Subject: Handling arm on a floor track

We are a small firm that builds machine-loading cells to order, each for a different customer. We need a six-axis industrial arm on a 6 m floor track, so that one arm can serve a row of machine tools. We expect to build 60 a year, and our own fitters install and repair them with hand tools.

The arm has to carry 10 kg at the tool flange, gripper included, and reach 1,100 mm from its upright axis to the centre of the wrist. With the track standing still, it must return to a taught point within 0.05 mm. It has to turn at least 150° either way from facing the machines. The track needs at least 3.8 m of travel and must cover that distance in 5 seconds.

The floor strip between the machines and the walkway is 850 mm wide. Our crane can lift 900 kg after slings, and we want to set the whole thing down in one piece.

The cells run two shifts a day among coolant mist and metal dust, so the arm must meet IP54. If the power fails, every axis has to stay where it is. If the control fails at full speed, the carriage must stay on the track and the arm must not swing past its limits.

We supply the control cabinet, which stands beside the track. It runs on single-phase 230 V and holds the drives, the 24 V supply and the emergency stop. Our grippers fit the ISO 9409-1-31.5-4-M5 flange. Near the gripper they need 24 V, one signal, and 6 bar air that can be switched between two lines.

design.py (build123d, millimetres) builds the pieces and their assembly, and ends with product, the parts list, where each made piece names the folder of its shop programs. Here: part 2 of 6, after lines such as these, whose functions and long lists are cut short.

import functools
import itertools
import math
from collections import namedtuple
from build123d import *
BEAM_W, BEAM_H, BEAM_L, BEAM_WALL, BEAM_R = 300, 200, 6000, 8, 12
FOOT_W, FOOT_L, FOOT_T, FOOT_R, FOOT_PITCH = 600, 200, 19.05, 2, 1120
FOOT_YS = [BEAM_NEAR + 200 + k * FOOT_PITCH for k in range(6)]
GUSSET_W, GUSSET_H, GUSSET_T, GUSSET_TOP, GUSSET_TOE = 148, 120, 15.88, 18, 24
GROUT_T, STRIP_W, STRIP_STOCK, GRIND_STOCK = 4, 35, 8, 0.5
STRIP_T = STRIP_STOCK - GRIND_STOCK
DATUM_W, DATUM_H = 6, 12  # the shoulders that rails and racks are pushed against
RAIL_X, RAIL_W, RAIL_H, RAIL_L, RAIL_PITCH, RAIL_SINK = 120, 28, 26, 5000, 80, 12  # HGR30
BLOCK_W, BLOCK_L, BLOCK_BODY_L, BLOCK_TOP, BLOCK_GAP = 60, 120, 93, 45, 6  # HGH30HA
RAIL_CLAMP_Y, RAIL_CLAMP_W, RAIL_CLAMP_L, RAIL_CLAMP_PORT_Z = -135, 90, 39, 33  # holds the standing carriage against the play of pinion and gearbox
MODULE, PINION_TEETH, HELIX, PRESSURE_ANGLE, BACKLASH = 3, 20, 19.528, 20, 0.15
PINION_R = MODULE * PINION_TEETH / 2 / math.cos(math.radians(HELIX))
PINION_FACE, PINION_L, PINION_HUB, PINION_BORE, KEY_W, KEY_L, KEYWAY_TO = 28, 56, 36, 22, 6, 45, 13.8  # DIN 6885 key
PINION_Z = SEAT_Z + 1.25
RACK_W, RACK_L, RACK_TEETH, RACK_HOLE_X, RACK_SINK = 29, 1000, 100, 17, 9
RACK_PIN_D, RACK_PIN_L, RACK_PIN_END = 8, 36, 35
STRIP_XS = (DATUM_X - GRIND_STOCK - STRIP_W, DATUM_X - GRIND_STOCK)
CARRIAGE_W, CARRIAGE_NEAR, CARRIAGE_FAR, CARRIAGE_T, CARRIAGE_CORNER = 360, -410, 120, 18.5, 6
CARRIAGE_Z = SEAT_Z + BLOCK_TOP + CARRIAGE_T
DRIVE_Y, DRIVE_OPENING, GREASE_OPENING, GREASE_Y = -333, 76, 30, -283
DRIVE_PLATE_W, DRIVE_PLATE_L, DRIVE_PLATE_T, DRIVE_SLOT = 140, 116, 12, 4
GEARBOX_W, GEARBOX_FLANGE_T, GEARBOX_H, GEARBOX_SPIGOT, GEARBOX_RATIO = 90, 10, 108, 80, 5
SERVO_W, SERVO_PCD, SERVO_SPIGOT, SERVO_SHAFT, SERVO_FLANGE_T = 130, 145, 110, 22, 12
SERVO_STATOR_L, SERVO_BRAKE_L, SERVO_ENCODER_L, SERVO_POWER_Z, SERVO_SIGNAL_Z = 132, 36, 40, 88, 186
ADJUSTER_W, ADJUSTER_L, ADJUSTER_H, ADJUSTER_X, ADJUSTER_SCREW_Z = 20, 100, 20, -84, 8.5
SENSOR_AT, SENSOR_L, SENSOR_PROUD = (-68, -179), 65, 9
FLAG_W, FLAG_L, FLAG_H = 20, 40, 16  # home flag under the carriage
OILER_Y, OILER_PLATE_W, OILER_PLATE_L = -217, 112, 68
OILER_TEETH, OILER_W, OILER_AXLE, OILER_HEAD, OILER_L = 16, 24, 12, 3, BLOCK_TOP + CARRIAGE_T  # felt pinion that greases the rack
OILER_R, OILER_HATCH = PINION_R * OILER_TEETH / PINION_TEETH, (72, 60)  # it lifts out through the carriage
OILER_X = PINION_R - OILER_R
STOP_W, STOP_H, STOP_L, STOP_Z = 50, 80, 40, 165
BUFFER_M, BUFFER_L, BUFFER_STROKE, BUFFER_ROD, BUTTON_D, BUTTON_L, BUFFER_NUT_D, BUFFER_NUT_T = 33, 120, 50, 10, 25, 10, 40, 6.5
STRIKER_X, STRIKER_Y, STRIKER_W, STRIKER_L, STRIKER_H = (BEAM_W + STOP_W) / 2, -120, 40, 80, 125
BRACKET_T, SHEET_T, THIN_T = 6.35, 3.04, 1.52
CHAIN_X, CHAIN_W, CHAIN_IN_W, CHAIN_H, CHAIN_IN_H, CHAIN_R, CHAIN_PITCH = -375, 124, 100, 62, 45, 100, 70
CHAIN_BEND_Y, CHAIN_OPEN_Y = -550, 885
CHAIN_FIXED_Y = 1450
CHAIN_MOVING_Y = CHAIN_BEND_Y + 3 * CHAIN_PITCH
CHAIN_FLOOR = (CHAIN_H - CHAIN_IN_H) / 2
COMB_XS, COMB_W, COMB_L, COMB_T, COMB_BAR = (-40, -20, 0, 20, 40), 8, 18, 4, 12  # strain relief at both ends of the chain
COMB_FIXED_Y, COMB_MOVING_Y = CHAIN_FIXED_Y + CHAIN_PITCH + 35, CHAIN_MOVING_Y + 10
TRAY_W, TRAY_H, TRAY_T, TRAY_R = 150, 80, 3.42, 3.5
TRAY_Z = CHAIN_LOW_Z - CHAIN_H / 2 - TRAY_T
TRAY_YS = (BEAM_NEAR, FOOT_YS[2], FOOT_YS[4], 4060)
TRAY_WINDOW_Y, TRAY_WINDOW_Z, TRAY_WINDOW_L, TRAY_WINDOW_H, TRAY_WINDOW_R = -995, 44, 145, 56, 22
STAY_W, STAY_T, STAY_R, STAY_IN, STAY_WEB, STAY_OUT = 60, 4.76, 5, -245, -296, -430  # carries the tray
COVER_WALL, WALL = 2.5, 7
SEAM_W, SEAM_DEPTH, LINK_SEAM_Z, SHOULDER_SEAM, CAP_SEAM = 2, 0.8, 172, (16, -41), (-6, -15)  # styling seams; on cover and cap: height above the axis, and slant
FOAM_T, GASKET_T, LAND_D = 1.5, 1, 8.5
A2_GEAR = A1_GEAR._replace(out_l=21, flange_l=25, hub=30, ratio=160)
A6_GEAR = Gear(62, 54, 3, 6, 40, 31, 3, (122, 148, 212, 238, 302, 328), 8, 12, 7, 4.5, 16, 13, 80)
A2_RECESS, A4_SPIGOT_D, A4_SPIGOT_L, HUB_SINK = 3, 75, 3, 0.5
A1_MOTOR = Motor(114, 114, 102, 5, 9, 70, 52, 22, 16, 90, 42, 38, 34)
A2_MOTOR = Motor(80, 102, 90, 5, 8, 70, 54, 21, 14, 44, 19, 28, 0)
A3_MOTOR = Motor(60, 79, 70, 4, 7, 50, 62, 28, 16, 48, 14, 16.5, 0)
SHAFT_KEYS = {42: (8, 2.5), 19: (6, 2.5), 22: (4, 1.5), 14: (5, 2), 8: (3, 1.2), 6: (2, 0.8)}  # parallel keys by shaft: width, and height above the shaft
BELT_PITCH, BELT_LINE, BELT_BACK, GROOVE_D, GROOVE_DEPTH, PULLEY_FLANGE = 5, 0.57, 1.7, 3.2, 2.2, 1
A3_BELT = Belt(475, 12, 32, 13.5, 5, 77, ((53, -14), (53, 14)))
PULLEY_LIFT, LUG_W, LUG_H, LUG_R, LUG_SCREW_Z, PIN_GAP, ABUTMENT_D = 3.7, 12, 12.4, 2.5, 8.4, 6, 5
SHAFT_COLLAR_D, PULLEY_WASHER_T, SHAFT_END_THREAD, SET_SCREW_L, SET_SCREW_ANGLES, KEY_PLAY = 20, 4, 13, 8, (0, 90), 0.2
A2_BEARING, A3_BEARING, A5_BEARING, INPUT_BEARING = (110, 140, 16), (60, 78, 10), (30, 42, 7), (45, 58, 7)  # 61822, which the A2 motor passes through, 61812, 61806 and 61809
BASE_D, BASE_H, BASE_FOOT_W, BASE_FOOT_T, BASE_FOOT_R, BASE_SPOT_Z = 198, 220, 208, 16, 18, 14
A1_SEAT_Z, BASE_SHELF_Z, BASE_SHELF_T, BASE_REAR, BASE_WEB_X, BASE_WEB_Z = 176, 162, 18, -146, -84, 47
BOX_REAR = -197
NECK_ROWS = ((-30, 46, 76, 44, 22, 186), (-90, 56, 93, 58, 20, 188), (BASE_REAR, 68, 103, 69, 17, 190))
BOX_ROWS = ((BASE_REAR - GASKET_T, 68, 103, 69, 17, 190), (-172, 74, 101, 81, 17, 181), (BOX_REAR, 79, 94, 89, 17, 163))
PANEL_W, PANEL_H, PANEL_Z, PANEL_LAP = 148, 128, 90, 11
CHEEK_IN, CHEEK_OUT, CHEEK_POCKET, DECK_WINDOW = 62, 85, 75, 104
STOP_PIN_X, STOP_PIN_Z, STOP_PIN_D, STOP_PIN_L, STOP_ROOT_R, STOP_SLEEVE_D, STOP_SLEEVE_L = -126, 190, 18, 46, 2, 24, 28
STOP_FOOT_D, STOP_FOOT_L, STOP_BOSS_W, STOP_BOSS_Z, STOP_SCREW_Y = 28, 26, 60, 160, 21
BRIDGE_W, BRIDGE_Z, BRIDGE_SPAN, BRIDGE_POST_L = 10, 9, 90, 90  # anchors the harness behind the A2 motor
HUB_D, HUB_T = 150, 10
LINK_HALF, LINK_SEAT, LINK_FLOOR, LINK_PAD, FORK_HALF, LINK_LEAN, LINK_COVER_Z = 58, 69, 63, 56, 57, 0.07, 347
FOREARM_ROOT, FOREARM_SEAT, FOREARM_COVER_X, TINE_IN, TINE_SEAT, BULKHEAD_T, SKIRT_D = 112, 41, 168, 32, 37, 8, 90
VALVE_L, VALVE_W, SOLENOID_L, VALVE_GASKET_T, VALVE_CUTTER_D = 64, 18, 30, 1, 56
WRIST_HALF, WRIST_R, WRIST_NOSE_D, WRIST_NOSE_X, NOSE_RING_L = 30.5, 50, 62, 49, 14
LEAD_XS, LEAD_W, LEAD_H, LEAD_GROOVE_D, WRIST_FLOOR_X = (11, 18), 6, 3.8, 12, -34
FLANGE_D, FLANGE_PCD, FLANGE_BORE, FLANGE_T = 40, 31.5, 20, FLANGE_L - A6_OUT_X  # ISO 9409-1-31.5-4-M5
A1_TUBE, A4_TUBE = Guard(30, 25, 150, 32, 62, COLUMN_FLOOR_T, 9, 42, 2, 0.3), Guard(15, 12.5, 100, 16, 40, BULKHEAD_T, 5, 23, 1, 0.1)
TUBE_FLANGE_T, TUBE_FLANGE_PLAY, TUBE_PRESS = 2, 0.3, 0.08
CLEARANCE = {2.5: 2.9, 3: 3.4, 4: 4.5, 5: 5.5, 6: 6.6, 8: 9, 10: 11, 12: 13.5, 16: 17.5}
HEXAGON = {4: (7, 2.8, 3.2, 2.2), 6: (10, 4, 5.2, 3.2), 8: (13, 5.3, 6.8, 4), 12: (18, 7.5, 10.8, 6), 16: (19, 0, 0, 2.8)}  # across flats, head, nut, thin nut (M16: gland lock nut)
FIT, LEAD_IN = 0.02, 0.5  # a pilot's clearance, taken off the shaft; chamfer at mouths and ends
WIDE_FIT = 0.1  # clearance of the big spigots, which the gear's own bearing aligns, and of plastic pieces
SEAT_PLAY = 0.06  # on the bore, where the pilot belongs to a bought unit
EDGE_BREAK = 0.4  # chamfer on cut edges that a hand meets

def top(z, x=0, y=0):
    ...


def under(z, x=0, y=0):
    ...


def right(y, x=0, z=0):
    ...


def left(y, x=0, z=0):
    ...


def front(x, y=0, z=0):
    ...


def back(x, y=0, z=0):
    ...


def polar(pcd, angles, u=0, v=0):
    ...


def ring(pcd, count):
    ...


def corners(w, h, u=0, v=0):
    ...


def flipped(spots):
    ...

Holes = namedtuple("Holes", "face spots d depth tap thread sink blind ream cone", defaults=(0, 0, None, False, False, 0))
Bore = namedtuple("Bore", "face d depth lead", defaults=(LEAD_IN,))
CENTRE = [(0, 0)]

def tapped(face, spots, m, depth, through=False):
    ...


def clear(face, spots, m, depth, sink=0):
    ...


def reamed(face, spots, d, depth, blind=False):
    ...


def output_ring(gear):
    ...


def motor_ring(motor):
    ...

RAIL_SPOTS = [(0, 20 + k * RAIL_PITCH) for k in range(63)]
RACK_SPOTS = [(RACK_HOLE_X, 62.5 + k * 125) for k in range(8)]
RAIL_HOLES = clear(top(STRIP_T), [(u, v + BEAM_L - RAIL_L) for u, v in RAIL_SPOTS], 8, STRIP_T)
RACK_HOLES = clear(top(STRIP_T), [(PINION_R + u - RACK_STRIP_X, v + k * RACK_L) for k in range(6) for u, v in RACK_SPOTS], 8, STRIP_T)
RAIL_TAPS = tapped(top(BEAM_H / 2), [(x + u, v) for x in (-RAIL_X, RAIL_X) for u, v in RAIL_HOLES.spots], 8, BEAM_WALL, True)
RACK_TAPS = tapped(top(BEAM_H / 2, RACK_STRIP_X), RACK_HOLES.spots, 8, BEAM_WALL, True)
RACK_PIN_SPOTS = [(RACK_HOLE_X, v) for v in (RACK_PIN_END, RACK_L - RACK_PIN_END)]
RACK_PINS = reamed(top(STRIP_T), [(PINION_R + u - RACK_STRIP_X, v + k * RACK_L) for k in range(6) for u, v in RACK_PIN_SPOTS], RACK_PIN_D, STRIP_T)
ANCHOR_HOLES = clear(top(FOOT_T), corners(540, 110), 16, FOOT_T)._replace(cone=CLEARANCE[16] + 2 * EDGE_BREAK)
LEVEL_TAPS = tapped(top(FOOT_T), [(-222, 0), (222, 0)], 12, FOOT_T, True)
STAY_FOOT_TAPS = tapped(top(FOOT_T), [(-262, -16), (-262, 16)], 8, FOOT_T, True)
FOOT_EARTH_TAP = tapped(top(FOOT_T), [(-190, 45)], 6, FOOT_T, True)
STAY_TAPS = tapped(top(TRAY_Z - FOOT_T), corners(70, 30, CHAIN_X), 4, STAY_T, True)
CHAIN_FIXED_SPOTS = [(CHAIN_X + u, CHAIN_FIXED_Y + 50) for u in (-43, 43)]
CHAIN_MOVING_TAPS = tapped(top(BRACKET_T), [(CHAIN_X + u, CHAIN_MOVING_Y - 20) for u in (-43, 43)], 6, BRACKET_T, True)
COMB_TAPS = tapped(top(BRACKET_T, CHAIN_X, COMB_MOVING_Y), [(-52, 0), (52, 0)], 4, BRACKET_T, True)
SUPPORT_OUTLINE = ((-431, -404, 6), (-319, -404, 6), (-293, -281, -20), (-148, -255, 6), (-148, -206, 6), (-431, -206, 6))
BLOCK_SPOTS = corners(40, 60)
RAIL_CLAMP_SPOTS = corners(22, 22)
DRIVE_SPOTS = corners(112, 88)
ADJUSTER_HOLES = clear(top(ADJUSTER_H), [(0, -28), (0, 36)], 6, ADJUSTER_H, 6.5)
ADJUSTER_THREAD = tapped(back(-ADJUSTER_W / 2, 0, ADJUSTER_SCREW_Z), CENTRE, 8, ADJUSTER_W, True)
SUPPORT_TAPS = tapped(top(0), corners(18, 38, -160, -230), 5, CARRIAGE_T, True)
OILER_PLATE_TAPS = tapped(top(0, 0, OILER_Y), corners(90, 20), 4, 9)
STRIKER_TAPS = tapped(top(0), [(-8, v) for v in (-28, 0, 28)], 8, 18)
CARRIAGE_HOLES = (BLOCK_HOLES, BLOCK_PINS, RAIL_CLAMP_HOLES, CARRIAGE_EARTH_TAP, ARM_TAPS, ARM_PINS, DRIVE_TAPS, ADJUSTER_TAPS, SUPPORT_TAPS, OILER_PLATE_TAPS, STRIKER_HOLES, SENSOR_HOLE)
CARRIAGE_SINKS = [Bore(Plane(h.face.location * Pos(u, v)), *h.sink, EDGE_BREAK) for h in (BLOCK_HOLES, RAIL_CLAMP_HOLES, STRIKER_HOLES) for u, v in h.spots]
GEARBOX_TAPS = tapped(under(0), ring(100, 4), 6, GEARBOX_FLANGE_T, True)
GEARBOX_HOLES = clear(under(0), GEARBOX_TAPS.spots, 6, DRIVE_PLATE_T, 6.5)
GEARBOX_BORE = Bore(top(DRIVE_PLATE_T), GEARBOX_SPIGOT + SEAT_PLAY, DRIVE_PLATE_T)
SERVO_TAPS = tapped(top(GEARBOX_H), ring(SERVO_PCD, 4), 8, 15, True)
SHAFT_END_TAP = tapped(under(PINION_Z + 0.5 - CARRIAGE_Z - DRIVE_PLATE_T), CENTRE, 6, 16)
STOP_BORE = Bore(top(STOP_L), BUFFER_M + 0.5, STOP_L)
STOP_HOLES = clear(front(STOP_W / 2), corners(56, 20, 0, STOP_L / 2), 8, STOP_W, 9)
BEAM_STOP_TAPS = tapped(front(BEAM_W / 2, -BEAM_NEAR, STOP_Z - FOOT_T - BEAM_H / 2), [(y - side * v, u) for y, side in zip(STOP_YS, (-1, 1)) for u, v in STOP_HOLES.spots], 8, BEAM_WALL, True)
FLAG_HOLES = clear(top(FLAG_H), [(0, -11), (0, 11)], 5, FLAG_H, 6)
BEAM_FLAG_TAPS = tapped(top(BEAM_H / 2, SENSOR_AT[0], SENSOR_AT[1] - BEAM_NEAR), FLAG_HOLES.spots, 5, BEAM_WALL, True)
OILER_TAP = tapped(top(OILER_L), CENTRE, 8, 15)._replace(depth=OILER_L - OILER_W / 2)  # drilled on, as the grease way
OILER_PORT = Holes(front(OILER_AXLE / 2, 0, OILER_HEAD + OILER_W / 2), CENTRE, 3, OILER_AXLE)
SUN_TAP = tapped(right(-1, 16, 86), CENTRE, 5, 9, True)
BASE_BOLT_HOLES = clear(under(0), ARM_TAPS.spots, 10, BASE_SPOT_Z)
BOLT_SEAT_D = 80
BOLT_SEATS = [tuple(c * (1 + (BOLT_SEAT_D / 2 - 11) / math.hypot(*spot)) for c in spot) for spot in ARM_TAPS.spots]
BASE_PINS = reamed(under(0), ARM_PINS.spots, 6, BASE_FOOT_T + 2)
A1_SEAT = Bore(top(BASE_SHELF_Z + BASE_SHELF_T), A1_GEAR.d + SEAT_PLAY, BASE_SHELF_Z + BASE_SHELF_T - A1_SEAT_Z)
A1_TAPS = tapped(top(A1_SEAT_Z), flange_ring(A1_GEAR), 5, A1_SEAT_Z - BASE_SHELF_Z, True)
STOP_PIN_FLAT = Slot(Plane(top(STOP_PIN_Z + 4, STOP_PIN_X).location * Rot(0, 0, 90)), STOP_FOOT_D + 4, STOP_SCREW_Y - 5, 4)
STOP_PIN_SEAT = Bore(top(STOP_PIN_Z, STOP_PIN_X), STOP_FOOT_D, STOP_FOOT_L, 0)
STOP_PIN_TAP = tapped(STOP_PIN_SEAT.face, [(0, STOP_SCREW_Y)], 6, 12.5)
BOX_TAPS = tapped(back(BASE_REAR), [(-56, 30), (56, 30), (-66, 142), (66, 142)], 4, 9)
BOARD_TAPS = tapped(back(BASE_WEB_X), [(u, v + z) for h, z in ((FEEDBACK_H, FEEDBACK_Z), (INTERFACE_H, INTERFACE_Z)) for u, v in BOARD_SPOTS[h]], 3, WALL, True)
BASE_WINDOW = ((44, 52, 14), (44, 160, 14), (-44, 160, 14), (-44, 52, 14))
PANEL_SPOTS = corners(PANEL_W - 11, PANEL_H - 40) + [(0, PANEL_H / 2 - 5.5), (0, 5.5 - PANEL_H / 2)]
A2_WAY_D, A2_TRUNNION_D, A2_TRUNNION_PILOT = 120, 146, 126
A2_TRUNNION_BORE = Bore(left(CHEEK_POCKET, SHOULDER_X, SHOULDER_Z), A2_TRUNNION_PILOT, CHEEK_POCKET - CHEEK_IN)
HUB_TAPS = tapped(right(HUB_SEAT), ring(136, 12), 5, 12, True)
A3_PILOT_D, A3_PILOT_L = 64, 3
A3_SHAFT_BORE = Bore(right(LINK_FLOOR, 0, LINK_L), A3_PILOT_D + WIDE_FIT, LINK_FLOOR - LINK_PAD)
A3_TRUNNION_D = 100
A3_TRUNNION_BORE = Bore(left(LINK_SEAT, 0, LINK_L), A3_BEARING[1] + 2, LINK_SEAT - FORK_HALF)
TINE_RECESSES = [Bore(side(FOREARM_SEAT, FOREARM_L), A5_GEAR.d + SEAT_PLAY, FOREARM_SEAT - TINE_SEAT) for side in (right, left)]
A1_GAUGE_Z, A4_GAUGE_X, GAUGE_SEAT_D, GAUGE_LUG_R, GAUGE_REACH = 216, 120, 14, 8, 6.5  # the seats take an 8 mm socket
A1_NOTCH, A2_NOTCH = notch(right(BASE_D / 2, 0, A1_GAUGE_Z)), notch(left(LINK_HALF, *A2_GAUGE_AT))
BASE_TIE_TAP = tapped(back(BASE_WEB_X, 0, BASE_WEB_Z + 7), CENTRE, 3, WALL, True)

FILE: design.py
FOREARM_TIE_TAP = tapped(left(FOREARM_SEAT, 444), CENTRE, 3, WALL, True)
BRIDGE_TAPS = tapped(top(HUB_T), [(-BRIDGE_SPAN / 2, BRIDGE_Z), (BRIDGE_SPAN / 2, BRIDGE_Z)], 4, HUB_T, True)
BRIDGE_OUTLINE, BRIDGE_HOLES = [(*spot, BRIDGE_W / 2) for spot in BRIDGE_TAPS.spots], clear(top(SHEET_T), BRIDGE_TAPS.spots, 4, SHEET_T)
SHOULDER_TIE_TAP = tapped(under(0, 0, BRIDGE_Z), CENTRE, 3, SHEET_T, True)
VALVE_TIE_TAP = tapped(under(-34, SOLENOID_L - 8), CENTRE, 3, 7, True)

# Earth screws of the links, on bare metal
COLUMN_EARTH_TAP = tapped(left(CHEEK_POCKET, 20, 297), CENTRE, 4, 8)
LINK_EARTH_TAPS = tapped(left(LINK_SEAT), flipped([(-28, 470), (-28, 488)]), 4, LINK_SEAT - FORK_HALF, True)
ELBOW_EARTH_TAP = tapped(top(58, 28, 0), CENTRE, 4, 10, True)
FOREARM_EARTH_TAPS = tapped(left(FOREARM_SEAT), flipped([(439, -17), (439, 17)]), 4, WALL, True)
WRIST_EARTH_TAP = tapped(front(WRIST_FLOOR_X), CENTRE, 4, 8)

# Turned pieces, from z = 0 up: the outside's steps and the bore's steps, each a diameter and the z where it ends
Turned = namedtuple("Turned", "outside inside")
PINION_BLANK = Turned(((2 * (PINION_R + MODULE), PINION_FACE), (PINION_HUB, PINION_L)), ((PINION_BORE, PINION_L),))
END_WASHER = Turned(((30, 3),), ((6.6, 3),))
HUB = Turned(((HUB_D - WIDE_FIT, HUB_T),), ((A2_MOTOR.spigot + SEAT_PLAY, HUB_T),))
HUB_HOLES = (clear(top(HUB_T), HUB_TAPS.spots, 5, HUB_T, 5.3), clear(top(HUB_T), output_ring(A2_GEAR), 6, HUB_T), tapped(top(HUB_T), motor_ring(A2_MOTOR), 5, HUB_T, True), BRIDGE_TAPS)
INPUT_D, INPUT_DEPTH, INPUT_FLANGE_T, INPUT_L, INPUT_KEY_L, TRUNNION_T = 16, 4, 8.5, 29, 10, 4
INPUT_COLLAR_Z = INPUT_DEPTH + HUB_SINK + A3_SHAFT_BORE.depth + PULLEY_LIFT + PULLEY_FLANGE
INPUT_SHAFT = Turned(((INPUT_D - FIT, INPUT_DEPTH), (INPUT_BEARING[0] + 0.01, INPUT_DEPTH + HUB_SINK + INPUT_BEARING[2]), (48, INPUT_DEPTH + INPUT_FLANGE_T),
                      (SHAFT_COLLAR_D, INPUT_COLLAR_Z), (A3_MOTOR.shaft - FIT, INPUT_L)), ())
INPUT_KEY_W, INPUT_KEY_PROUD = SHAFT_KEYS[A3_MOTOR.shaft]
INPUT_KEY_AT = (A3_MOTOR.shaft / 2 + INPUT_KEY_PROUD - INPUT_KEY_W, 0, (INPUT_COLLAR_Z + INPUT_L) / 2)
INPUT_END_TAP = tapped(top(INPUT_L), CENTRE, A3_BELT.screw, SHAFT_END_THREAD)
PULLEY_WASHER = Turned(((SHAFT_COLLAR_D, PULLEY_WASHER_T),), ((CLEARANCE[A3_BELT.screw], PULLEY_WASHER_T),))
# It carries the input bearing and is centred in the A3 gear's output; in the link arm it has play. The belt's pull stands still on it, so it lies captive
PILOT_RING_L = A3_SHAFT_BORE.depth + A3_PILOT_L
PILOT_RING = Turned(((A3_PILOT_D - FIT / 2, PILOT_RING_L),), ((INPUT_BEARING[1] - 4, A3_PILOT_L), (INPUT_BEARING[1] + FIT, PILOT_RING_L)))
INPUT_TAPS = tapped(top(-HUB_SINK), ring(30, 4), 3, 7)
INPUT_HOLES = clear(top(INPUT_DEPTH + INPUT_FLANGE_T), INPUT_TAPS.spots, 3, INPUT_FLANGE_T)
# A trunnion's shoulder stops 0.5 short of its bearing: the gear alone locates the joint along its axis
A2_TRUNNION = Turned(((A2_TRUNNION_D, TRUNNION_T), (A2_TRUNNION_BORE.d - WIDE_FIT, 12), (116, 20.5), (A2_BEARING[0] - FIT, 37)), ((112, 7), (101, 37)))
A3_TRUNNION = Turned(((A3_TRUNNION_D, TRUNNION_T), (A3_TRUNNION_BORE.d - WIDE_FIT, 14), (65, 17.5), (A3_BEARING[0] - FIT, 28)), ((70, 9), (53, 28)))
A5_TRUNNION = Turned(((TINE_RECESSES[1].d - WIDE_FIT, TRUNNION_T), (60, 9), (33, 10), (A5_BEARING[0] - FIT, 17.5)), ((52, 5), (25, 17.5)))
NOSE_RING = Turned(((WRIST_NOSE_D, NOSE_RING_L),), ((A6_GEAR.out_d + 6, 4), (FLANGE_D + 1, NOSE_RING_L)))
TOOL_FLANGE = Turned(((FLANGE_D - FIT, FLANGE_T),), ((FLANGE_BORE, FLANGE_T),))
STOP_PIN = Turned(((STOP_FOOT_D - 2 * FIT, STOP_FOOT_L), (STOP_PIN_D, STOP_FOOT_L + STOP_PIN_L)), ())
A1_GUARD, A4_GUARD = (Turned(((t.pilot + TUBE_PRESS, t.floor - TUBE_FLANGE_T), (t.flange, t.floor - TUBE_FLANGE_PLAY), (t.d - t.play, t.length)), ((t.bore, t.length),)) for t in (A1_TUBE, A4_TUBE))


# ---------------------------------------------------------------- Features
ON_FACE, INTO_FACE = (Align.CENTER, Align.CENTER, Align.MIN), (Align.CENTER, Align.CENTER, Align.MAX)
CUT, KEEP = Mode.SUBTRACT, Mode.INTERSECT


def arcs_of(circles, inset=0):
    """Start, middle and end of the outline's arc on each circle; straight tangents join the arcs."""
    normals = []
    for (u0, v0, r0), (u1, v1, r1) in zip(circles, [*circles[1:], circles[0]]):
        normals.append(math.atan2(v1 - v0, u1 - u0) - math.acos((r0 - r1) / math.hypot(u1 - u0, v1 - v0)))
    arcs = []
    for k, (u, v, r) in enumerate(circles):
        turn = (normals[k] - normals[k - 1]) % math.tau - (math.tau if r < 0 else 0)
        arcs.append([(u + (r - inset) * math.cos(normals[k - 1] + f * turn), v + (r - inset) * math.sin(normals[k - 1] + f * turn)) for f in (0, 0.5, 1)])
    return arcs


def outline(face, circles, inset=0):
    arcs = arcs_of(circles, inset)
    with BuildSketch(face) as sketch:
        with BuildLine():
            for before, arc in zip([arcs[-1], *arcs], arcs):
                Line(before[2], arc[0])
                ThreePointArc(*arc)
        make_face()
    return sketch.sketch


def rounded(w, h, r, u=0, v=0):
    return [(*spot, r) for spot in corners(w - 2 * r, h - 2 * r, u, v)]


def slab(face, circles, z0, z1, mode=Mode.ADD, inset=0):
    extrude(outline(face.offset(z0), circles, inset), z1 - z0, dir=face.z_dir, mode=mode)


def prism(face, points, z0, z1, mode=Mode.ADD):
    """A polygon, extruded; a third number rounds that corner."""
    with BuildSketch(face.offset(z0)) as sketch:
        with BuildLine():
            Polyline([p[:2] for p in points], close=True)
        make_face()
        for p in points:
            if len(p) > 2 and p[2]:
                fillet(sketch.vertices().sort_by_distance((*p[:2], 0))[0], p[2])
    extrude(sketch.sketch, z1 - z0, dir=face.z_dir, mode=mode)


def rods(face, d, z0, z1, mode=Mode.ADD, spots=CENTRE):
    with Locations([face.location * Pos(u, v, z0) for u, v in spots]):
        Cylinder(d / 2, z1 - z0, align=ON_FACE, mode=mode)


def block(xs, ys, zs, mode=Mode.ADD):
    with Locations((min(xs), min(ys), min(zs))):
        Box(*(abs(b - a) for a, b in (xs, ys, zs)), align=Align.MIN, mode=mode)


def hexagon(face, across, z0, z1, mode=Mode.ADD):
    prism(face, polar(across / math.cos(math.pi / 6), range(0, 360, 60)), z0, z1, mode)


def spun(face, profile, mode=Mode.ADD):
    """A profile of (radius, height), revolved about the face's normal."""
    with BuildSketch(Plane(face.origin, face.x_dir, -face.y_dir)) as sketch:
        with BuildLine():
            Polyline(profile, close=True)
        make_face()
    revolve(sketch.sketch, Axis(face.origin, face.z_dir), mode=mode)


def stepped(steps, way):
    """The (radius, height) line of a stepped shaft (way 1) or bore (way -1), its outer corners chamfered."""
    line, start = [], 0
    for k, (d, end) in enumerate(steps):
        r = d / 2
        lead = min(LEAD_IN, (end - start) / 4)
        line += [(r - way * lead, start), (r, start + lead)] if k == 0 or way * (d - steps[k - 1][0]) > 0 else [(r, start)]
        line += [(r, end - lead), (r - way * lead, end)] if k == len(steps) - 1 or way * (d - steps[k + 1][0]) > 0 else [(r, end)]
        start = end
    return line


def turn(shape):
    inside = stepped(shape.inside, -1) if shape.inside else [(0, 0), (0, shape.outside[-1][1])]
    spun(Plane.XY, stepped(shape.outside, 1) + inside[::-1])


def bore(*bores):
    for b in bores:
        mouth = [(b.d / 2, -b.lead), (b.d / 2 + b.lead, 0)] if b.lead else [(b.d / 2, 0)]
        spun(b.face, [(0, 0), (0, -b.depth), (b.d / 2, -b.depth), *mouth], CUT)


def slot(*slots):
    for s in slots:
        slab(s.face, [(0, 0, s.w / 2), (s.length, 0, s.w / 2)], -s.depth, 0, CUT)


def rims(part, axis, ends=(0, -1)):
    """The edges of the part's first and last faces along an axis."""
    levels = part.faces().filter_by(axis).group_by(axis)
    return [edge for end in ends for edge in levels[end].edges()]


def rim_seams(face, angles, z0, z1):
    """Blades that stand radially round the face's origin; less the shape that lies SEAM_DEPTH in, they cut seams."""
    for angle in angles:
        prism(Plane(face.location * Rot(0, 0, angle)), corners(50, SEAM_W, 75), z0, z1)


def gauge_lug(tap, at):
    """A drafted lug that carries a cartridge beyond a cheek's rim; at is its place from the joint's axis."""
    circles = [(0, 0, GAUGE_LUG_R), (-at[0] / 4, at[1] / 4, 2 * GAUGE_LUG_R)]
    loft([outline(tap.face.offset(-depth), circles, -depth / 20) for depth in (0, 9)])


def drill(*patterns):
    for h in patterns:
        r, wide = h.d / 2, (h.tap or h.d) / 2
        if h.sink:
            profile = [(h.sink[0] / 2, 0), (h.sink[0] / 2, -h.sink[1]), (wide, -h.sink[1])]
        else:
            profile = [(h.cone / 2, 0), (wide, wide - h.cone / 2)] if h.cone else [(wide, 0)]
        if not h.blind:
            profile += [(wide, -h.depth), (0, -h.depth)]
        elif h.ream:
            profile += [(r, -h.depth), (r - 0.1, -h.depth), (r - 0.1, -h.depth - 1), (0, -h.depth - 1 - 0.6 * (r - 0.1))]
        else:
            profile += ([(wide, -h.thread), (r, -h.thread)] if h.tap else []) + [(r, -h.depth), (0, -h.depth - 0.6 * r)]
        with BuildPart(mode=Mode.PRIVATE) as tool:
            spun(Plane.XY, [(0, 0), *profile])
        with Locations([h.face.location * Pos(u, v) for u, v in h.spots]):
            add(tool.part, mode=CUT)


def tapered(circles, steps, mode=Mode.ADD, inset=0, ruled=True):
    """A side outline lofted across y; steps are (y, inset) for one half, the other is its mirror image."""
    across = [(-y, less) for y, less in steps[::-1] if y] + list(steps)
    loft([outline(right(-y), circles, inset + less) for y, less in across], ruled=ruled, mode=mode)


def oval(face, u0, u1, half, fullness):
    """A closed section from u0 to u1; fullness 2 is an ellipse, more is squarer."""
    def power(value):
        return math.copysign(abs(value) ** (2 / fullness), value)
    turns = [k * math.tau / 24 for k in range(24)]
    with BuildSketch(face) as sketch:
        with BuildLine():
            add(Edge.make_spline([Vector((u0 + u1) / 2 + (u1 - u0) / 2 * power(math.cos(t)), half * power(math.sin(t))) for t in turns], periodic=True, parameters=list(range(25))))
        make_face()
    return sketch.sketch


def barrel(row, inset=0):
    """A section of the base's neck: bulging sides, a slightly arched top and bottom, round corners."""
    x, low, mid, high, z0, z1 = row
    low, mid, high, z0, z1 = low - inset / 2, mid - inset, high - inset / 2, z0 + inset, z1 - inset
    with BuildSketch(front(x)) as sketch:
        with BuildLine():
            ThreePointArc((-low, z0), (0, z0 - 3), (low, z0))
            ThreePointArc((low, z0), (mid, (z0 + z1) / 2), (high, z1))
            ThreePointArc((high, z1), (0, z1 + 3), (-high, z1))
            ThreePointArc((-high, z1), (-mid, (z0 + z1) / 2), (-low, z0))
        make_face()
        fillet(sketch.vertices(), 12 - inset)
    return sketch.sketch


# ---------------------------------------------------------------- Track: made pieces
def make_beam():
    with BuildPart() as beam:
        slab(left(0), rounded(BEAM_W, BEAM_H, BEAM_R), 0, BEAM_L)
        slab(left(0), rounded(BEAM_W, BEAM_H, BEAM_R), 0, BEAM_L, CUT, BEAM_WALL)
        chamfer(rims(beam, Axis.Y), EDGE_BREAK)
        drill(BEAM_STOP_TAPS, BEAM_FLAG_TAPS, RAIL_TAPS, RACK_TAPS)
    return beam.part


def seat_strip(*holes):
    with BuildPart() as strip:
        block(STRIP_XS, (0, BEAM_L), (0, STRIP_T))
        drill(*holes)
    return strip.part


def make_rail_strip():
    return seat_strip(RAIL_HOLES)


def make_rack_strip():
    return seat_strip(RACK_HOLES, RACK_PINS)


def make_datum_bar():
    with BuildPart() as bar:
        block((-GRIND_STOCK, DATUM_W - GRIND_STOCK), (0, BEAM_L), (0, DATUM_H))
        block((-GRIND_STOCK, 0), (0, BEAM_L), (STRIP_T, DATUM_H), CUT)
    return bar.part


def make_foot_plate():
    with BuildPart() as foot:
        slab(top(0), rounded(FOOT_W, FOOT_L, FOOT_R), 0, FOOT_T)
        chamfer(rims(foot, Axis.Z), EDGE_BREAK)
        drill(ANCHOR_HOLES, LEVEL_TAPS, STAY_FOOT_TAPS, FOOT_EARTH_TAP)
    return foot.part


def make_gusset():
    with BuildPart() as gusset:
        with BuildSketch():
            Polygon((0, 0), (GUSSET_W, 0), (GUSSET_W, GUSSET_TOE), (GUSSET_TOP, GUSSET_H), (0, GUSSET_H), align=None)
        extrude(amount=GUSSET_T)
    return gusset.part


def make_stop_block():
    with BuildPart() as stop:
        Box(STOP_W, STOP_H, STOP_L, align=ON_FACE)
        bore(STOP_BORE)
        drill(STOP_HOLES)
    return stop.part


def make_home_flag():
    with BuildPart() as flag:
        Box(FLAG_W, FLAG_L, FLAG_H, align=ON_FACE)
        drill(FLAG_HOLES)
    return flag.part


def make_tray_stay():
    high, outer = TRAY_Z - FOOT_T, STAY_R + STAY_T
    with BuildPart() as stay:
        prism(right(0), [(STAY_IN, 0), (STAY_IN, STAY_T), (STAY_WEB, STAY_T, STAY_R), (STAY_WEB, high, outer), (STAY_OUT, high), (STAY_OUT, high - STAY_T),
                         (STAY_WEB - STAY_T, high - STAY_T, STAY_R), (STAY_WEB - STAY_T, 0, outer)], -STAY_W / 2, STAY_W / 2)
        drill(STAY_TAPS, clear(top(STAY_T), STAY_FOOT_TAPS.spots, 8, STAY_T))
    return stay.part


def tray_holes(number):
    """The countersunk holes over the stays, and the chain's holes, that fall on one length of the tray."""
    y0, y1 = TRAY_YS[number:number + 2]
    stays = [(u - CHAIN_X, y + v - y0) for y in FOOT_YS for u, v in STAY_TAPS.spots if y0 < y + v < y1]
    chain = [(u - CHAIN_X, v - y0) for u, v in CHAIN_FIXED_SPOTS if y0 < v < y1]
    comb = clear(top(TRAY_T, 0, COMB_FIXED_Y - y0), COMB_TAPS.spots, 4, TRAY_T)
    return [Holes(top(TRAY_T), stays, CLEARANCE[4], TRAY_T, cone=9)] + ([clear(top(TRAY_T), chain, 6, TRAY_T), comb] if chain else [])


def tray(number):
    length, half, inner = TRAY_YS[number + 1] - TRAY_YS[number], TRAY_W / 2, TRAY_W / 2 - TRAY_T
    with BuildPart() as channel:
        prism(right(0), [(-half, TRAY_H), (-half, 0, TRAY_R + TRAY_T), (half, 0, TRAY_R + TRAY_T), (half, TRAY_H), (inner, TRAY_H),
                         (inner, TRAY_T, TRAY_R), (-inner, TRAY_T, TRAY_R), (-inner, TRAY_H)], -length, 0)
        chamfer(rims(channel, Axis.Y) + rims(channel, Axis.Z, [-1]), EDGE_BREAK)
        drill(*tray_holes(number))
        if number == 0:
            slab(front(-half, TRAY_WINDOW_Y - TRAY_YS[0], TRAY_WINDOW_Z), rounded(TRAY_WINDOW_L, TRAY_WINDOW_H, TRAY_WINDOW_R), 0, TRAY_T, CUT)
            chamfer([edge for wall in channel.faces().filter_by(Axis.X) for window in wall.inner_wires() for edge in window.edges()], EDGE_BREAK)
    return channel.part


def make_near_tray():
    return tray(0)


def make_middle_tray():
    return tray(1)


def make_far_tray():
    return tray(2)


def carriage_blank():
    with BuildSketch() as blank:
        with Locations((0, (CARRIAGE_NEAR + CARRIAGE_FAR) / 2)):
            Rectangle(CARRIAGE_W, CARRIAGE_FAR - CARRIAGE_NEAR)
        chamfer(blank.vertices(), CARRIAGE_CORNER)
        with Locations((0, DRIVE_Y)):
            SlotOverall(DRIVE_OPENING + 16, DRIVE_OPENING, mode=CUT)
        with Locations((-RAIL_X, GREASE_Y), (RAIL_X, GREASE_Y)):
            Circle(GREASE_OPENING / 2, mode=CUT)
        with Locations((0, OILER_Y)):
            RectangleRounded(*OILER_HATCH, 20, mode=CUT)
    return blank.sketch


def make_carriage_plate():
    with BuildPart() as plate:
        extrude(carriage_blank(), -CARRIAGE_T)
        chamfer(rims(plate, Axis.Z), EDGE_BREAK)
        drill(*CARRIAGE_HOLES)
        bore(*CARRIAGE_SINKS)
    return plate.part


def make_gearbox_plate():
    with BuildPart() as plate:
        with BuildSketch():
            RectangleRounded(DRIVE_PLATE_W, DRIVE_PLATE_L, 5)
            with Locations(DRIVE_SPOTS):
                SlotCenterToCenter(DRIVE_SLOT, CLEARANCE[8], mode=CUT)
        extrude(amount=DRIVE_PLATE_T)
        bore(GEARBOX_BORE)
        drill(GEARBOX_HOLES)
    return plate.part


def make_adjusting_block():
    with BuildPart() as adjuster:
        Box(ADJUSTER_W, ADJUSTER_L, ADJUSTER_H, align=ON_FACE)
        drill(ADJUSTER_HOLES, ADJUSTER_THREAD)
    return adjuster.part


def make_striker():
    with BuildPart() as striker:
        Box(STRIKER_W, STRIKER_L, STRIKER_H, align=INTO_FACE)
        drill(STRIKER_TAPS)
    return striker.part


def make_chain_support():
    with BuildPart() as support:
        slab(top(0), SUPPORT_OUTLINE, 0, BRACKET_T)
        drill(CHAIN_MOVING_TAPS, COMB_TAPS, clear(top(BRACKET_T), SUPPORT_TAPS.spots, 5, BRACKET_T))
    return support.part


def make_oiler_plate():
    with BuildPart() as plate:
        with BuildSketch():
            RectangleRounded(OILER_PLATE_W, OILER_PLATE_L, 3)
            with Locations((OILER_X, 0)):
                Circle(CLEARANCE[8] / 2, mode=CUT)
            with Locations(OILER_PLATE_TAPS.spots):
                Circle(CLEARANCE[4] / 2, mode=CUT)
        extrude(amount=SHEET_T)
    return plate.part


def pinion_section(teeth):
    """The involute teeth across the axis."""
    angle, pitch_r = math.atan(math.tan(math.radians(PRESSURE_ANGLE)) / math.cos(math.radians(HELIX))), PINION_R * teeth / PINION_TEETH
    base, root, tip = pitch_r * math.cos(angle), pitch_r - 1.25 * MODULE, pitch_r + MODULE

    def flank(r, middle, side):
        rolled = math.acos(min(base / r, 1))
        half = math.pi / 2 / teeth - BACKLASH / 2 / pitch_r + math.tan(angle) - angle - math.tan(rolled) + rolled
        return r * math.cos(middle + side * half), r * math.sin(middle + side * half)
    radii, step = [base + (tip - base) * f for f in (0, 0.1, 0.35, 0.65, 1)], math.tau / teeth
    with BuildSketch() as sketch:
        with BuildLine():
            for k in range(teeth):
                middle = k * step
                Line(flank(root, middle, -1), flank(base, middle, -1))
                Spline([flank(r, middle, -1) for r in radii])
                RadiusArc(flank(tip, middle, -1), flank(tip, middle, 1), -tip)
                Spline([flank(r, middle, 1) for r in radii[::-1]])
                Line(flank(base, middle, 1), flank(root, middle, 1))
                RadiusArc(flank(root, middle, 1), flank(root, middle + step, -1), -root)
        make_face()
    return sketch.sketch


def helical_teeth(teeth, width):
    """The helix is left-handed."""
    twist = -math.degrees(width * math.tan(math.radians(HELIX)) * PINION_TEETH / (PINION_R * teeth))
    add(Solid.extrude_linear_with_rotation(pinion_section(teeth).face(), (0, 0, 0), (0, 0, width), twist))


def make_pinion():
    with BuildPart() as pinion:
        helical_teeth(PINION_TEETH, PINION_FACE)
        for z, inward in ((0, 1), (PINION_FACE, -1)):
            spun(top(z), [(PINION_R + MODULE - 2 * LEAD_IN, -inward * LEAD_IN), (PINION_R + MODULE + 1, -inward * LEAD_IN), (PINION_R + MODULE + 1, inward * (1 + LEAD_IN))], CUT)
        turn(Turned(PINION_BLANK.outside[1:], ()))
        spun(Plane.XY, [(0, 0), *stepped(PINION_BLANK.inside, -1), (0, PINION_L)], CUT)
        block((0, KEYWAY_TO), (-KEY_W / 2, KEY_W / 2), (0, PINION_L), CUT)
    return pinion.part


def make_end_washer():
    with BuildPart() as washer:
        turn(END_WASHER)
    return washer.part


OILER = Turned(((20, OILER_HEAD), (OILER_AXLE - 0.1, OILER_L)), ())


def make_oiler_axle():
    with BuildPart() as axle:
        turn(OILER)
        drill(OILER_TAP, OILER_PORT)
    return axle.part

# ---------------------------------------------------------------- Track: bought parts
def grout(holes):
    """As it has set under a strip and its datum bar."""
    with BuildPart() as bed:
        block((STRIP_XS[0], STRIP_XS[1] + DATUM_W), (0, BEAM_L), (-GROUT_T, 0))
        rods(top(0), holes.d, -GROUT_T, 0, CUT, holes.spots)
    return bed.part


def rail_section(play=0):
    half = RAIL_W / 2 + play
    side = [(half, 0), (half, 7), (half - 4, 11), (half - 4, 15), (half, 19), (half, RAIL_H - 3), (half - 3, RAIL_H + play)]
    return side + [(-u, v) for u, v in side[::-1]]


def make_rail():
    with BuildPart() as rail:
        prism(right(0), rail_section(), -RAIL_L, 0)
        drill(clear(top(RAIL_H), RAIL_SPOTS, 8, RAIL_H, RAIL_SINK))
    return rail.part


BLOCK_TAPS = tapped(top(BLOCK_TOP), BLOCK_SPOTS, 8, 12, True)


def make_ball_block():
    with BuildPart() as runner:
        block((-BLOCK_W / 2, BLOCK_W / 2), (-BLOCK_BODY_L / 2, BLOCK_BODY_L / 2), (BLOCK_GAP, BLOCK_TOP))
        block((1 - BLOCK_W / 2, BLOCK_W / 2 - 1), (-BLOCK_L / 2, BLOCK_L / 2), (BLOCK_GAP, BLOCK_TOP - 1))
        prism(right(0), rail_section(0.03), -BLOCK_L / 2, BLOCK_L / 2, CUT)
        drill(BLOCK_TAPS)
    return runner.part


RAIL_CLAMP_TAPS = tapped(top(BLOCK_TOP), RAIL_CLAMP_SPOTS, 6, 10, True)
RAIL_CLAMP_PORT = Holes(back(-RAIL_CLAMP_W / 2, 0, RAIL_CLAMP_PORT_Z), CENTRE, 4, 4)


def make_rail_clamp():
    """Air closes its jaws on the rail, and springs open them. Drawn open."""
    with BuildPart() as clamp:
        block((-RAIL_CLAMP_W / 2, RAIL_CLAMP_W / 2), (-RAIL_CLAMP_L / 2, RAIL_CLAMP_L / 2), (BLOCK_GAP, BLOCK_TOP))
        prism(right(0), rail_section(0.05), -RAIL_CLAMP_L / 2, RAIL_CLAMP_L / 2, CUT)
        drill(RAIL_CLAMP_TAPS, RAIL_CLAMP_PORT)
    return clamp.part


def make_rack():
    """Right-handed helical rack; the pitch line is x = 0 and the teeth point to -x."""
    pitch, lean = RACK_L / RACK_TEETH, math.tan(math.radians(HELIX))
    slope = math.tan(math.radians(PRESSURE_ANGLE)) / math.cos(math.radians(HELIX))
    tip, root = pitch / 4 + MODULE * slope, pitch / 4 - 1.25 * MODULE * slope
    teeth = [p for k in range(-2, RACK_TEETH + 3) for p in ((-MODULE, k * pitch - tip), (1.25 * MODULE, k * pitch - root), (1.25 * MODULE, k * pitch + root), (-MODULE, k * pitch + tip))]
    with BuildPart() as rack:
        with BuildSketch():
            Polygon((RACK_W - MODULE, teeth[0][1]), (RACK_W - MODULE, teeth[-1][1]), *teeth[::-1], align=None)
        extrude(amount=RACK_W * math.hypot(1, lean), dir=Vector(0, -lean, 1).normalized())
        block((-RACK_W, RACK_W), (0, RACK_L), (-1, RACK_W + 1), KEEP)
        drill(clear(top(RACK_W), RACK_SPOTS, 8, RACK_W, RACK_SINK), reamed(top(RACK_W), RACK_PIN_SPOTS, RACK_PIN_D, RACK_W))
    return rack.part


def make_buffer():
    """The shock absorber's threaded body."""
    with BuildPart() as buffer:
        turn(Turned(((BUFFER_M, BUFFER_L),), ()))
        bore(Bore(top(BUFFER_L), BUFFER_ROD + SEAT_PLAY, BUFFER_L - 20))
    return buffer.part


def make_buffer_rod():
    with BuildPart() as rod:
        rods(top(BUFFER_L), BUFFER_ROD, -40, BUFFER_STROKE)
        rods(top(BUFFER_L + BUFFER_STROKE), BUTTON_D, 0, BUTTON_L)
        chamfer(rod.edges().sort_by(Axis.Z)[-1], 1)
    return rod.part


def make_buffer_nut():
    with BuildPart() as nut:
        turn(Turned(((BUFFER_NUT_D, BUFFER_NUT_T),), ((BUFFER_M, BUFFER_NUT_T),)))
        with PolarLocations(BUFFER_NUT_D / 2, 4, 45):
            Box(3, 5, BUFFER_NUT_T, align=ON_FACE, mode=CUT)
    return nut.part


def make_oiler_wheel():
    with BuildPart() as wheel:
        helical_teeth(OILER_TEETH, OILER_W)
        rods(top(0), 18, OILER_W, OILER_L - OILER_HEAD - 0.3)
        rods(top(0), OILER_AXLE, 0, OILER_L, CUT)
    return wheel.part


def make_oiler_screw():
    """Hollow screw with a grease nipple under a cap."""
    with BuildPart() as screw:
        hexagon(top(0), HEXAGON[8][0], 0, HEXAGON[8][1])
        spun(Plane.XY, [(0, -14), (4, -14), (4, 0), (5.5, 0), (5.5, 16), (4, 18), (0, 18)])
        rods(top(0), 3, -14, 14, CUT)
    return screw.part


def make_key(width=KEY_W, length=KEY_L):
    with BuildPart() as key:
        with BuildSketch(front(0)):
            SlotOverall(length, width, rotation=90)
        extrude(amount=width)
    return key.part


KEY_X, KEY_Z = 7.5, PINION_Z + PINION_L / 2 - CARRIAGE_Z - DRIVE_PLATE_T


def make_gearbox_housing():
    with BuildPart() as housing:
        slab(top(0), rounded(GEARBOX_W, GEARBOX_W, 8), 0, GEARBOX_FLANGE_T)
        spun(Plane.XY, [(0, -8), ((GEARBOX_SPIGOT - FIT) / 2, -8), ((GEARBOX_SPIGOT - FIT) / 2, 5), (44, 5), (44, 40), (41, 44), (41, 52), (45, 56), (45, GEARBOX_H - 5), (0, GEARBOX_H - 5)])
        slab(top(0), rounded(SERVO_W, SERVO_W, 14), GEARBOX_H - 15, GEARBOX_H)
        spun(Plane.XY, [(0, -8), (15.03, -8), (15.03, 28), (34, 28), (34, 62), (25, 62), (25, GEARBOX_H - 6), (SERVO_SPIGOT / 2, GEARBOX_H - 6), (SERVO_SPIGOT / 2, GEARBOX_H), (0, GEARBOX_H)], CUT)
        drill(SERVO_TAPS, GEARBOX_TAPS, Holes(SUN_TAP.face.offset(50), CENTRE, 11, 40))
    return housing.part


def make_gearbox_carrier():
    end = SHAFT_END_TAP.face.origin.Z
    with BuildPart() as carrier:
        spun(Plane.XY, [(0, end), (PINION_BORE / 2 - 1, end), ((PINION_BORE - FIT) / 2, end + 1), ((PINION_BORE - FIT) / 2, end + PINION_L - 0.5), (15, end + PINION_L - 0.5), (15, 28.1), (32, 28.1), (32, 38), (0, 38)])
        rods(top(0), 25, 38, 58, spots=ring(41, 3))
        add(Pos(KEY_X, 0, KEY_Z) * make_key(), mode=CUT)
        drill(SHAFT_END_TAP)
    return carrier.part


def make_gearbox_sun():
    with BuildPart() as sun:
        spun(Plane.XY, [(0, 39), (7.7, 39), (7.7, 63), (24.97, 63), (24.97, GEARBOX_H - 8), (SERVO_SHAFT / 2, GEARBOX_H - 8), (SERVO_SHAFT / 2, 67), (0, 67)])
        block((0, 30), (-1, 1), (72, GEARBOX_H), CUT)
        drill(SUN_TAP, clear(SUN_TAP.face.offset(25), CENTRE, 5, 25, 20))
    return sun.part


def make_track_motor():
    with BuildPart() as motor:
        slab(top(0), rounded(SERVO_W, SERVO_W, 14), 0, SERVO_FLANGE_T)
        with BuildSketch(top(SERVO_FLANGE_T)) as frame:
            Rectangle(SERVO_W - 2, SERVO_W - 2)
            chamfer(frame.vertices(), 20)
            with Locations(SERVO_TAPS.spots):
                Circle(11, mode=CUT)
            with PolarLocations(SERVO_W / 2 - 1, 4), GridLocations(1, 56, 1, 2):
                Rectangle(5, 7, mode=CUT)
        extrude(amount=SERVO_STATOR_L - SERVO_FLANGE_T)
        rods(top(0), SERVO_SPIGOT - FIT, -5, 0)
        slab(back(1 - SERVO_W / 2, 0, SERVO_POWER_Z), rounded(40, 40, 4), 0, 8)
        rods(back(1 - SERVO_W / 2, 0, SERVO_POWER_Z), 28, 8, 30)
        spun(Plane.XY, [(0, -5), (12.53, -5), (12.53, 16), (36, 16), (36, SERVO_STATOR_L - 12), (12.53, SERVO_STATOR_L - 12), (12.53, SERVO_STATOR_L), (0, SERVO_STATOR_L)], CUT)
        drill(clear(top(SERVO_FLANGE_T), SERVO_TAPS.spots, 8, SERVO_FLANGE_T))
    return motor.part


def make_track_rotor():
    end = SERVO_STATOR_L + SERVO_BRAKE_L + 15
    with BuildPart() as rotor:
        spun(Plane.XY, [(0, -40), (SERVO_SHAFT / 2, -40), (SERVO_SHAFT / 2, -6), (12.5, -6), (12.5, 16.1), (35, 16.1), (35, SERVO_STATOR_L - 12.1), (12.5, SERVO_STATOR_L - 12.1), (12.5, end), (0, end)])
    return rotor.part


def make_track_brake():
    with BuildPart() as brake:
        with BuildSketch():
            Circle(SERVO_W / 2 + 1)
            Rectangle(SERVO_W - 6, SERVO_W - 6, mode=KEEP)
            with PolarLocations(SERVO_W / 2 + 5, 4, 45):
                Circle(9, mode=CUT)
        extrude(amount=SERVO_BRAKE_L)
        slab(back(3 - SERVO_W / 2, 0, SERVO_BRAKE_L / 2), rounded(26, 26, 3), 0, 5)
        rods(back(3 - SERVO_W / 2, 0, SERVO_BRAKE_L / 2), 16, 5, 22)
        rods(top(0), 26, 0, SERVO_BRAKE_L, CUT)
    return brake.part


def make_track_encoder():
    socket = back(-30, 0, SERVO_SIGNAL_Z - SERVO_STATOR_L - SERVO_BRAKE_L)
    with BuildPart() as encoder:
        Cylinder(45, SERVO_ENCODER_L, align=ON_FACE)
        fillet(encoder.edges().sort_by(Axis.Z)[-1], 4)
        with PolarLocations(45, 24, -115, 240):
            Box(3, 3, SERVO_ENCODER_L - 6, align=ON_FACE, mode=CUT)
        slab(socket, rounded(36, 34, 3, 0, 1), 0, 20)
        rods(socket, 24, 20, 42)
        rods(top(0), 26, 0, 17, CUT)
    return encoder.part


def make_home_switch():
    with BuildPart() as switch:
        Cylinder(6, SENSOR_L - 6, align=INTO_FACE)
        Cylinder(5, SENSOR_L, align=INTO_FACE)
    return switch.part


def make_tie_comb():
    with BuildPart() as comb:
        slab(top(0), rounded(CHAIN_W - 8, COMB_BAR, 2), 0, CHAIN_FLOOR)
        for x in COMB_XS:
            block((x - COMB_W / 2, x + COMB_W / 2), (0, COMB_BAR / 2 + COMB_L), (CHAIN_FLOOR - COMB_T, CHAIN_FLOOR))
        drill(clear(top(CHAIN_FLOOR), COMB_TAPS.spots, 4, CHAIN_FLOOR))
    return comb.part


def make_energy_chain():
    """Origin at the middle of the bend. Lidded links, with a bracket at each end, and open links at the moving end and partway along the lower run."""
    half, inner, side = CHAIN_H / 2, CHAIN_IN_H / 2, front(0)
    upper, lower, opening = CHAIN_MOVING_Y - CHAIN_BEND_Y, CHAIN_FIXED_Y + CHAIN_PITCH - CHAIN_BEND_Y, CHAIN_OPEN_Y - CHAIN_BEND_Y
    with BuildPart() as chain:
        for depth, width, mode in ((half, CHAIN_W, Mode.ADD), (inner, CHAIN_IN_W, CUT)):
            with BuildSketch(side):
                with BuildLine():
                    Polyline((0, CHAIN_R + depth), (upper, CHAIN_R + depth), (upper, CHAIN_R - depth), (0, CHAIN_R - depth))
                    Polyline((0, -CHAIN_R - depth), (lower, -CHAIN_R - depth), (lower, depth - CHAIN_R), (0, depth - CHAIN_R))
                    for r in (CHAIN_R + depth, CHAIN_R - depth):
                        ThreePointArc((0, r), (-r, 0), (0, -r))
                make_face()
            extrude(amount=width / 2, both=True, mode=mode)
        across = (-CHAIN_IN_W / 2, CHAIN_IN_W / 2)
        for start, z in ((0, CHAIN_R), (opening, -CHAIN_R)):
            for k in range(3):
                y = start + k * CHAIN_PITCH
                block(across, (y + 30, y + CHAIN_PITCH + (8 if k < 2 else 0)), (z - (half if k < 2 else 0), z + half), CUT)
                block(across, (y + 18, y + 20), (z + half - 1.5, z + half), CUT)
                for x in (-CHAIN_W / 2, CHAIN_W / 2 - 1.5):
                    block((x, x + 1.5), (y + 18, y + 20), (z - half, z + half), CUT)
                    rods(side, 20, x, x + 1.5, CUT, [(y + 54, z)])
            block(across, (start + 1, start + 8), (z, z + half), CUT)
        block(across, (lower - 45, lower), (-CHAIN_R, half - CHAIN_R), CUT)
        for z, spots in ((CHAIN_R, CHAIN_MOVING_TAPS.spots), (-CHAIN_R, CHAIN_FIXED_SPOTS)):
            drill(Holes(top(z - inner, -CHAIN_X, -CHAIN_BEND_Y), spots, CLEARANCE[6], half - inner, cone=13.5))
        prism(side, corners(2 * SEAM_DEPTH, SEAM_W, -CHAIN_R - half), -CHAIN_W / 2, CHAIN_W / 2, CUT)
    return chain.part


# ---------------------------------------------------------------- Arm: base
@functools.cache
def base_skin():
    half = BASE_FOOT_W / 2
    with BuildPart() as skin:
        prism(top(0), [(half + 2, 0), (half, half, BASE_FOOT_R), (-half, half, BASE_FOOT_R), (-half - 2, 0), (-half, -half, BASE_FOOT_R), (half, -half, BASE_FOOT_R)], 0, BASE_FOOT_T + 3)
        prism(front(0), [(-half - 1, 0), (half + 1, 0), (half + 1, BASE_FOOT_T), (0, BASE_FOOT_T + 2.5), (-half - 1, BASE_FOOT_T)], -half - 3, half + 3, KEEP)
        Cylinder(BASE_D / 2, BASE_H, align=ON_FACE)
        loft([barrel(row) for row in NECK_ROWS])
        prism(top(0), [(0, -60), (0, 60), (1 - half, 60), (-1 - half, 0), (1 - half, -60)], 8, 30)
    return skin.part


@functools.cache
def base_room():
    r, mouth, shelf = BASE_D / 2 - WALL, A1_MOTOR.d / 2 + 2, BASE_SHELF_Z + BASE_SHELF_T
    with BuildPart() as room:
        loft([barrel(row, WALL) for row in NECK_ROWS])
        block((BASE_REAR + 14, -40), (-120, 120), (0, BASE_H), KEEP)
        rods(top(0), BASE_D, BASE_SHELF_Z, BASE_H, CUT)
        spun(Plane.XY, [(0, 10), (r - 5, 10), (r, 15), (r, BASE_SHELF_Z), (mouth, BASE_SHELF_Z), (mouth, shelf), (r, shelf), (r, BASE_H), (0, BASE_H)])
        slab(back(BASE_REAR), BASE_WINDOW, -16, 0)
        block((BASE_WEB_X, BASE_WEB_X + WALL), (-120, 120), (BASE_WEB_Z, BASE_SHELF_Z + 1), CUT)
        block((BASE_REAR, WALL - 1 - BASE_D / 2), (-STOP_BOSS_W / 2, STOP_BOSS_W / 2), (STOP_BOSS_Z, STOP_PIN_Z), CUT)
    return room.part


def make_base():
    with BuildPart() as base:
        add(base_skin())
        add(base_room(), mode=CUT)
        rods(top(BASE_SPOT_Z), BOLT_SEAT_D, 0, 6, CUT, BOLT_SEATS)
        slot(STOP_PIN_FLAT)
        bore(A1_SEAT, STOP_PIN_SEAT)
        drill(BASE_BOLT_HOLES, BASE_PINS, A1_TAPS, BOX_TAPS, BOARD_TAPS, BASE_TIE_TAP, STOP_PIN_TAP, A1_NOTCH)
    return base.part


def make_stop_pin():
    with BuildPart() as pin:
        turn(STOP_PIN)
        fillet(pin.edges().filter_by(GeomType.CIRCLE).filter_by_position(Axis.Z, STOP_FOOT_L - 0.1, STOP_FOOT_L + 0.1).sort_by(SortBy.RADIUS)[0], STOP_ROOT_R)
    return pin.part


def make_stop_sleeve():
    return tube(STOP_SLEEVE_D, (STOP_SLEEVE_D - STOP_PIN_D) / 2, STOP_SLEEVE_L)


def lands(seam, spots):
    """Feet that reach through the foam seal, so that the screws clamp on the casting."""
    rods(seam, LAND_D, -GASKET_T, 0, spots=spots)


def make_connector_box():
    seam = back(BASE_REAR - GASKET_T)
    with BuildPart() as room:
        loft([barrel(row, 4) for row in BOX_ROWS])
        block((BOX_REAR + 7, BASE_REAR - GASKET_T - 4), (-120, 120), (0, BASE_H), KEEP)
    with BuildPart() as box:
        loft([barrel(row) for row in BOX_ROWS])
        add(room.part, mode=CUT)
        slab(seam, BASE_WINDOW, 0, 5, CUT)
        slab(back(BOX_REAR, 0, PANEL_Z), rounded(PANEL_W - 2 * PANEL_LAP, PANEL_H - 2 * PANEL_LAP, 5), -8, 0, CUT)
        lands(seam, BOX_TAPS.spots)
        drill(clear(seam.offset(4), BOX_TAPS.spots, 4, 4 + GASKET_T), Holes(back(BOX_REAR), BOX_TAPS.spots, 7.6, 12), Holes(back(BOX_REAR, 0, PANEL_Z), PANEL_SPOTS, 2.3, 7))
    return box.part


def make_box_gasket():
    with BuildPart() as gasket:
        extrude(front(0).to_local_coords(barrel((0, *NECK_ROWS[-1][1:]))), FOAM_T, dir=(0, 0, 1))
        slab(top(0), BASE_WINDOW, 0, FOAM_T, CUT)
        rods(top(0), LAND_D, 0, FOAM_T, CUT, BOX_TAPS.spots)
    return gasket.part
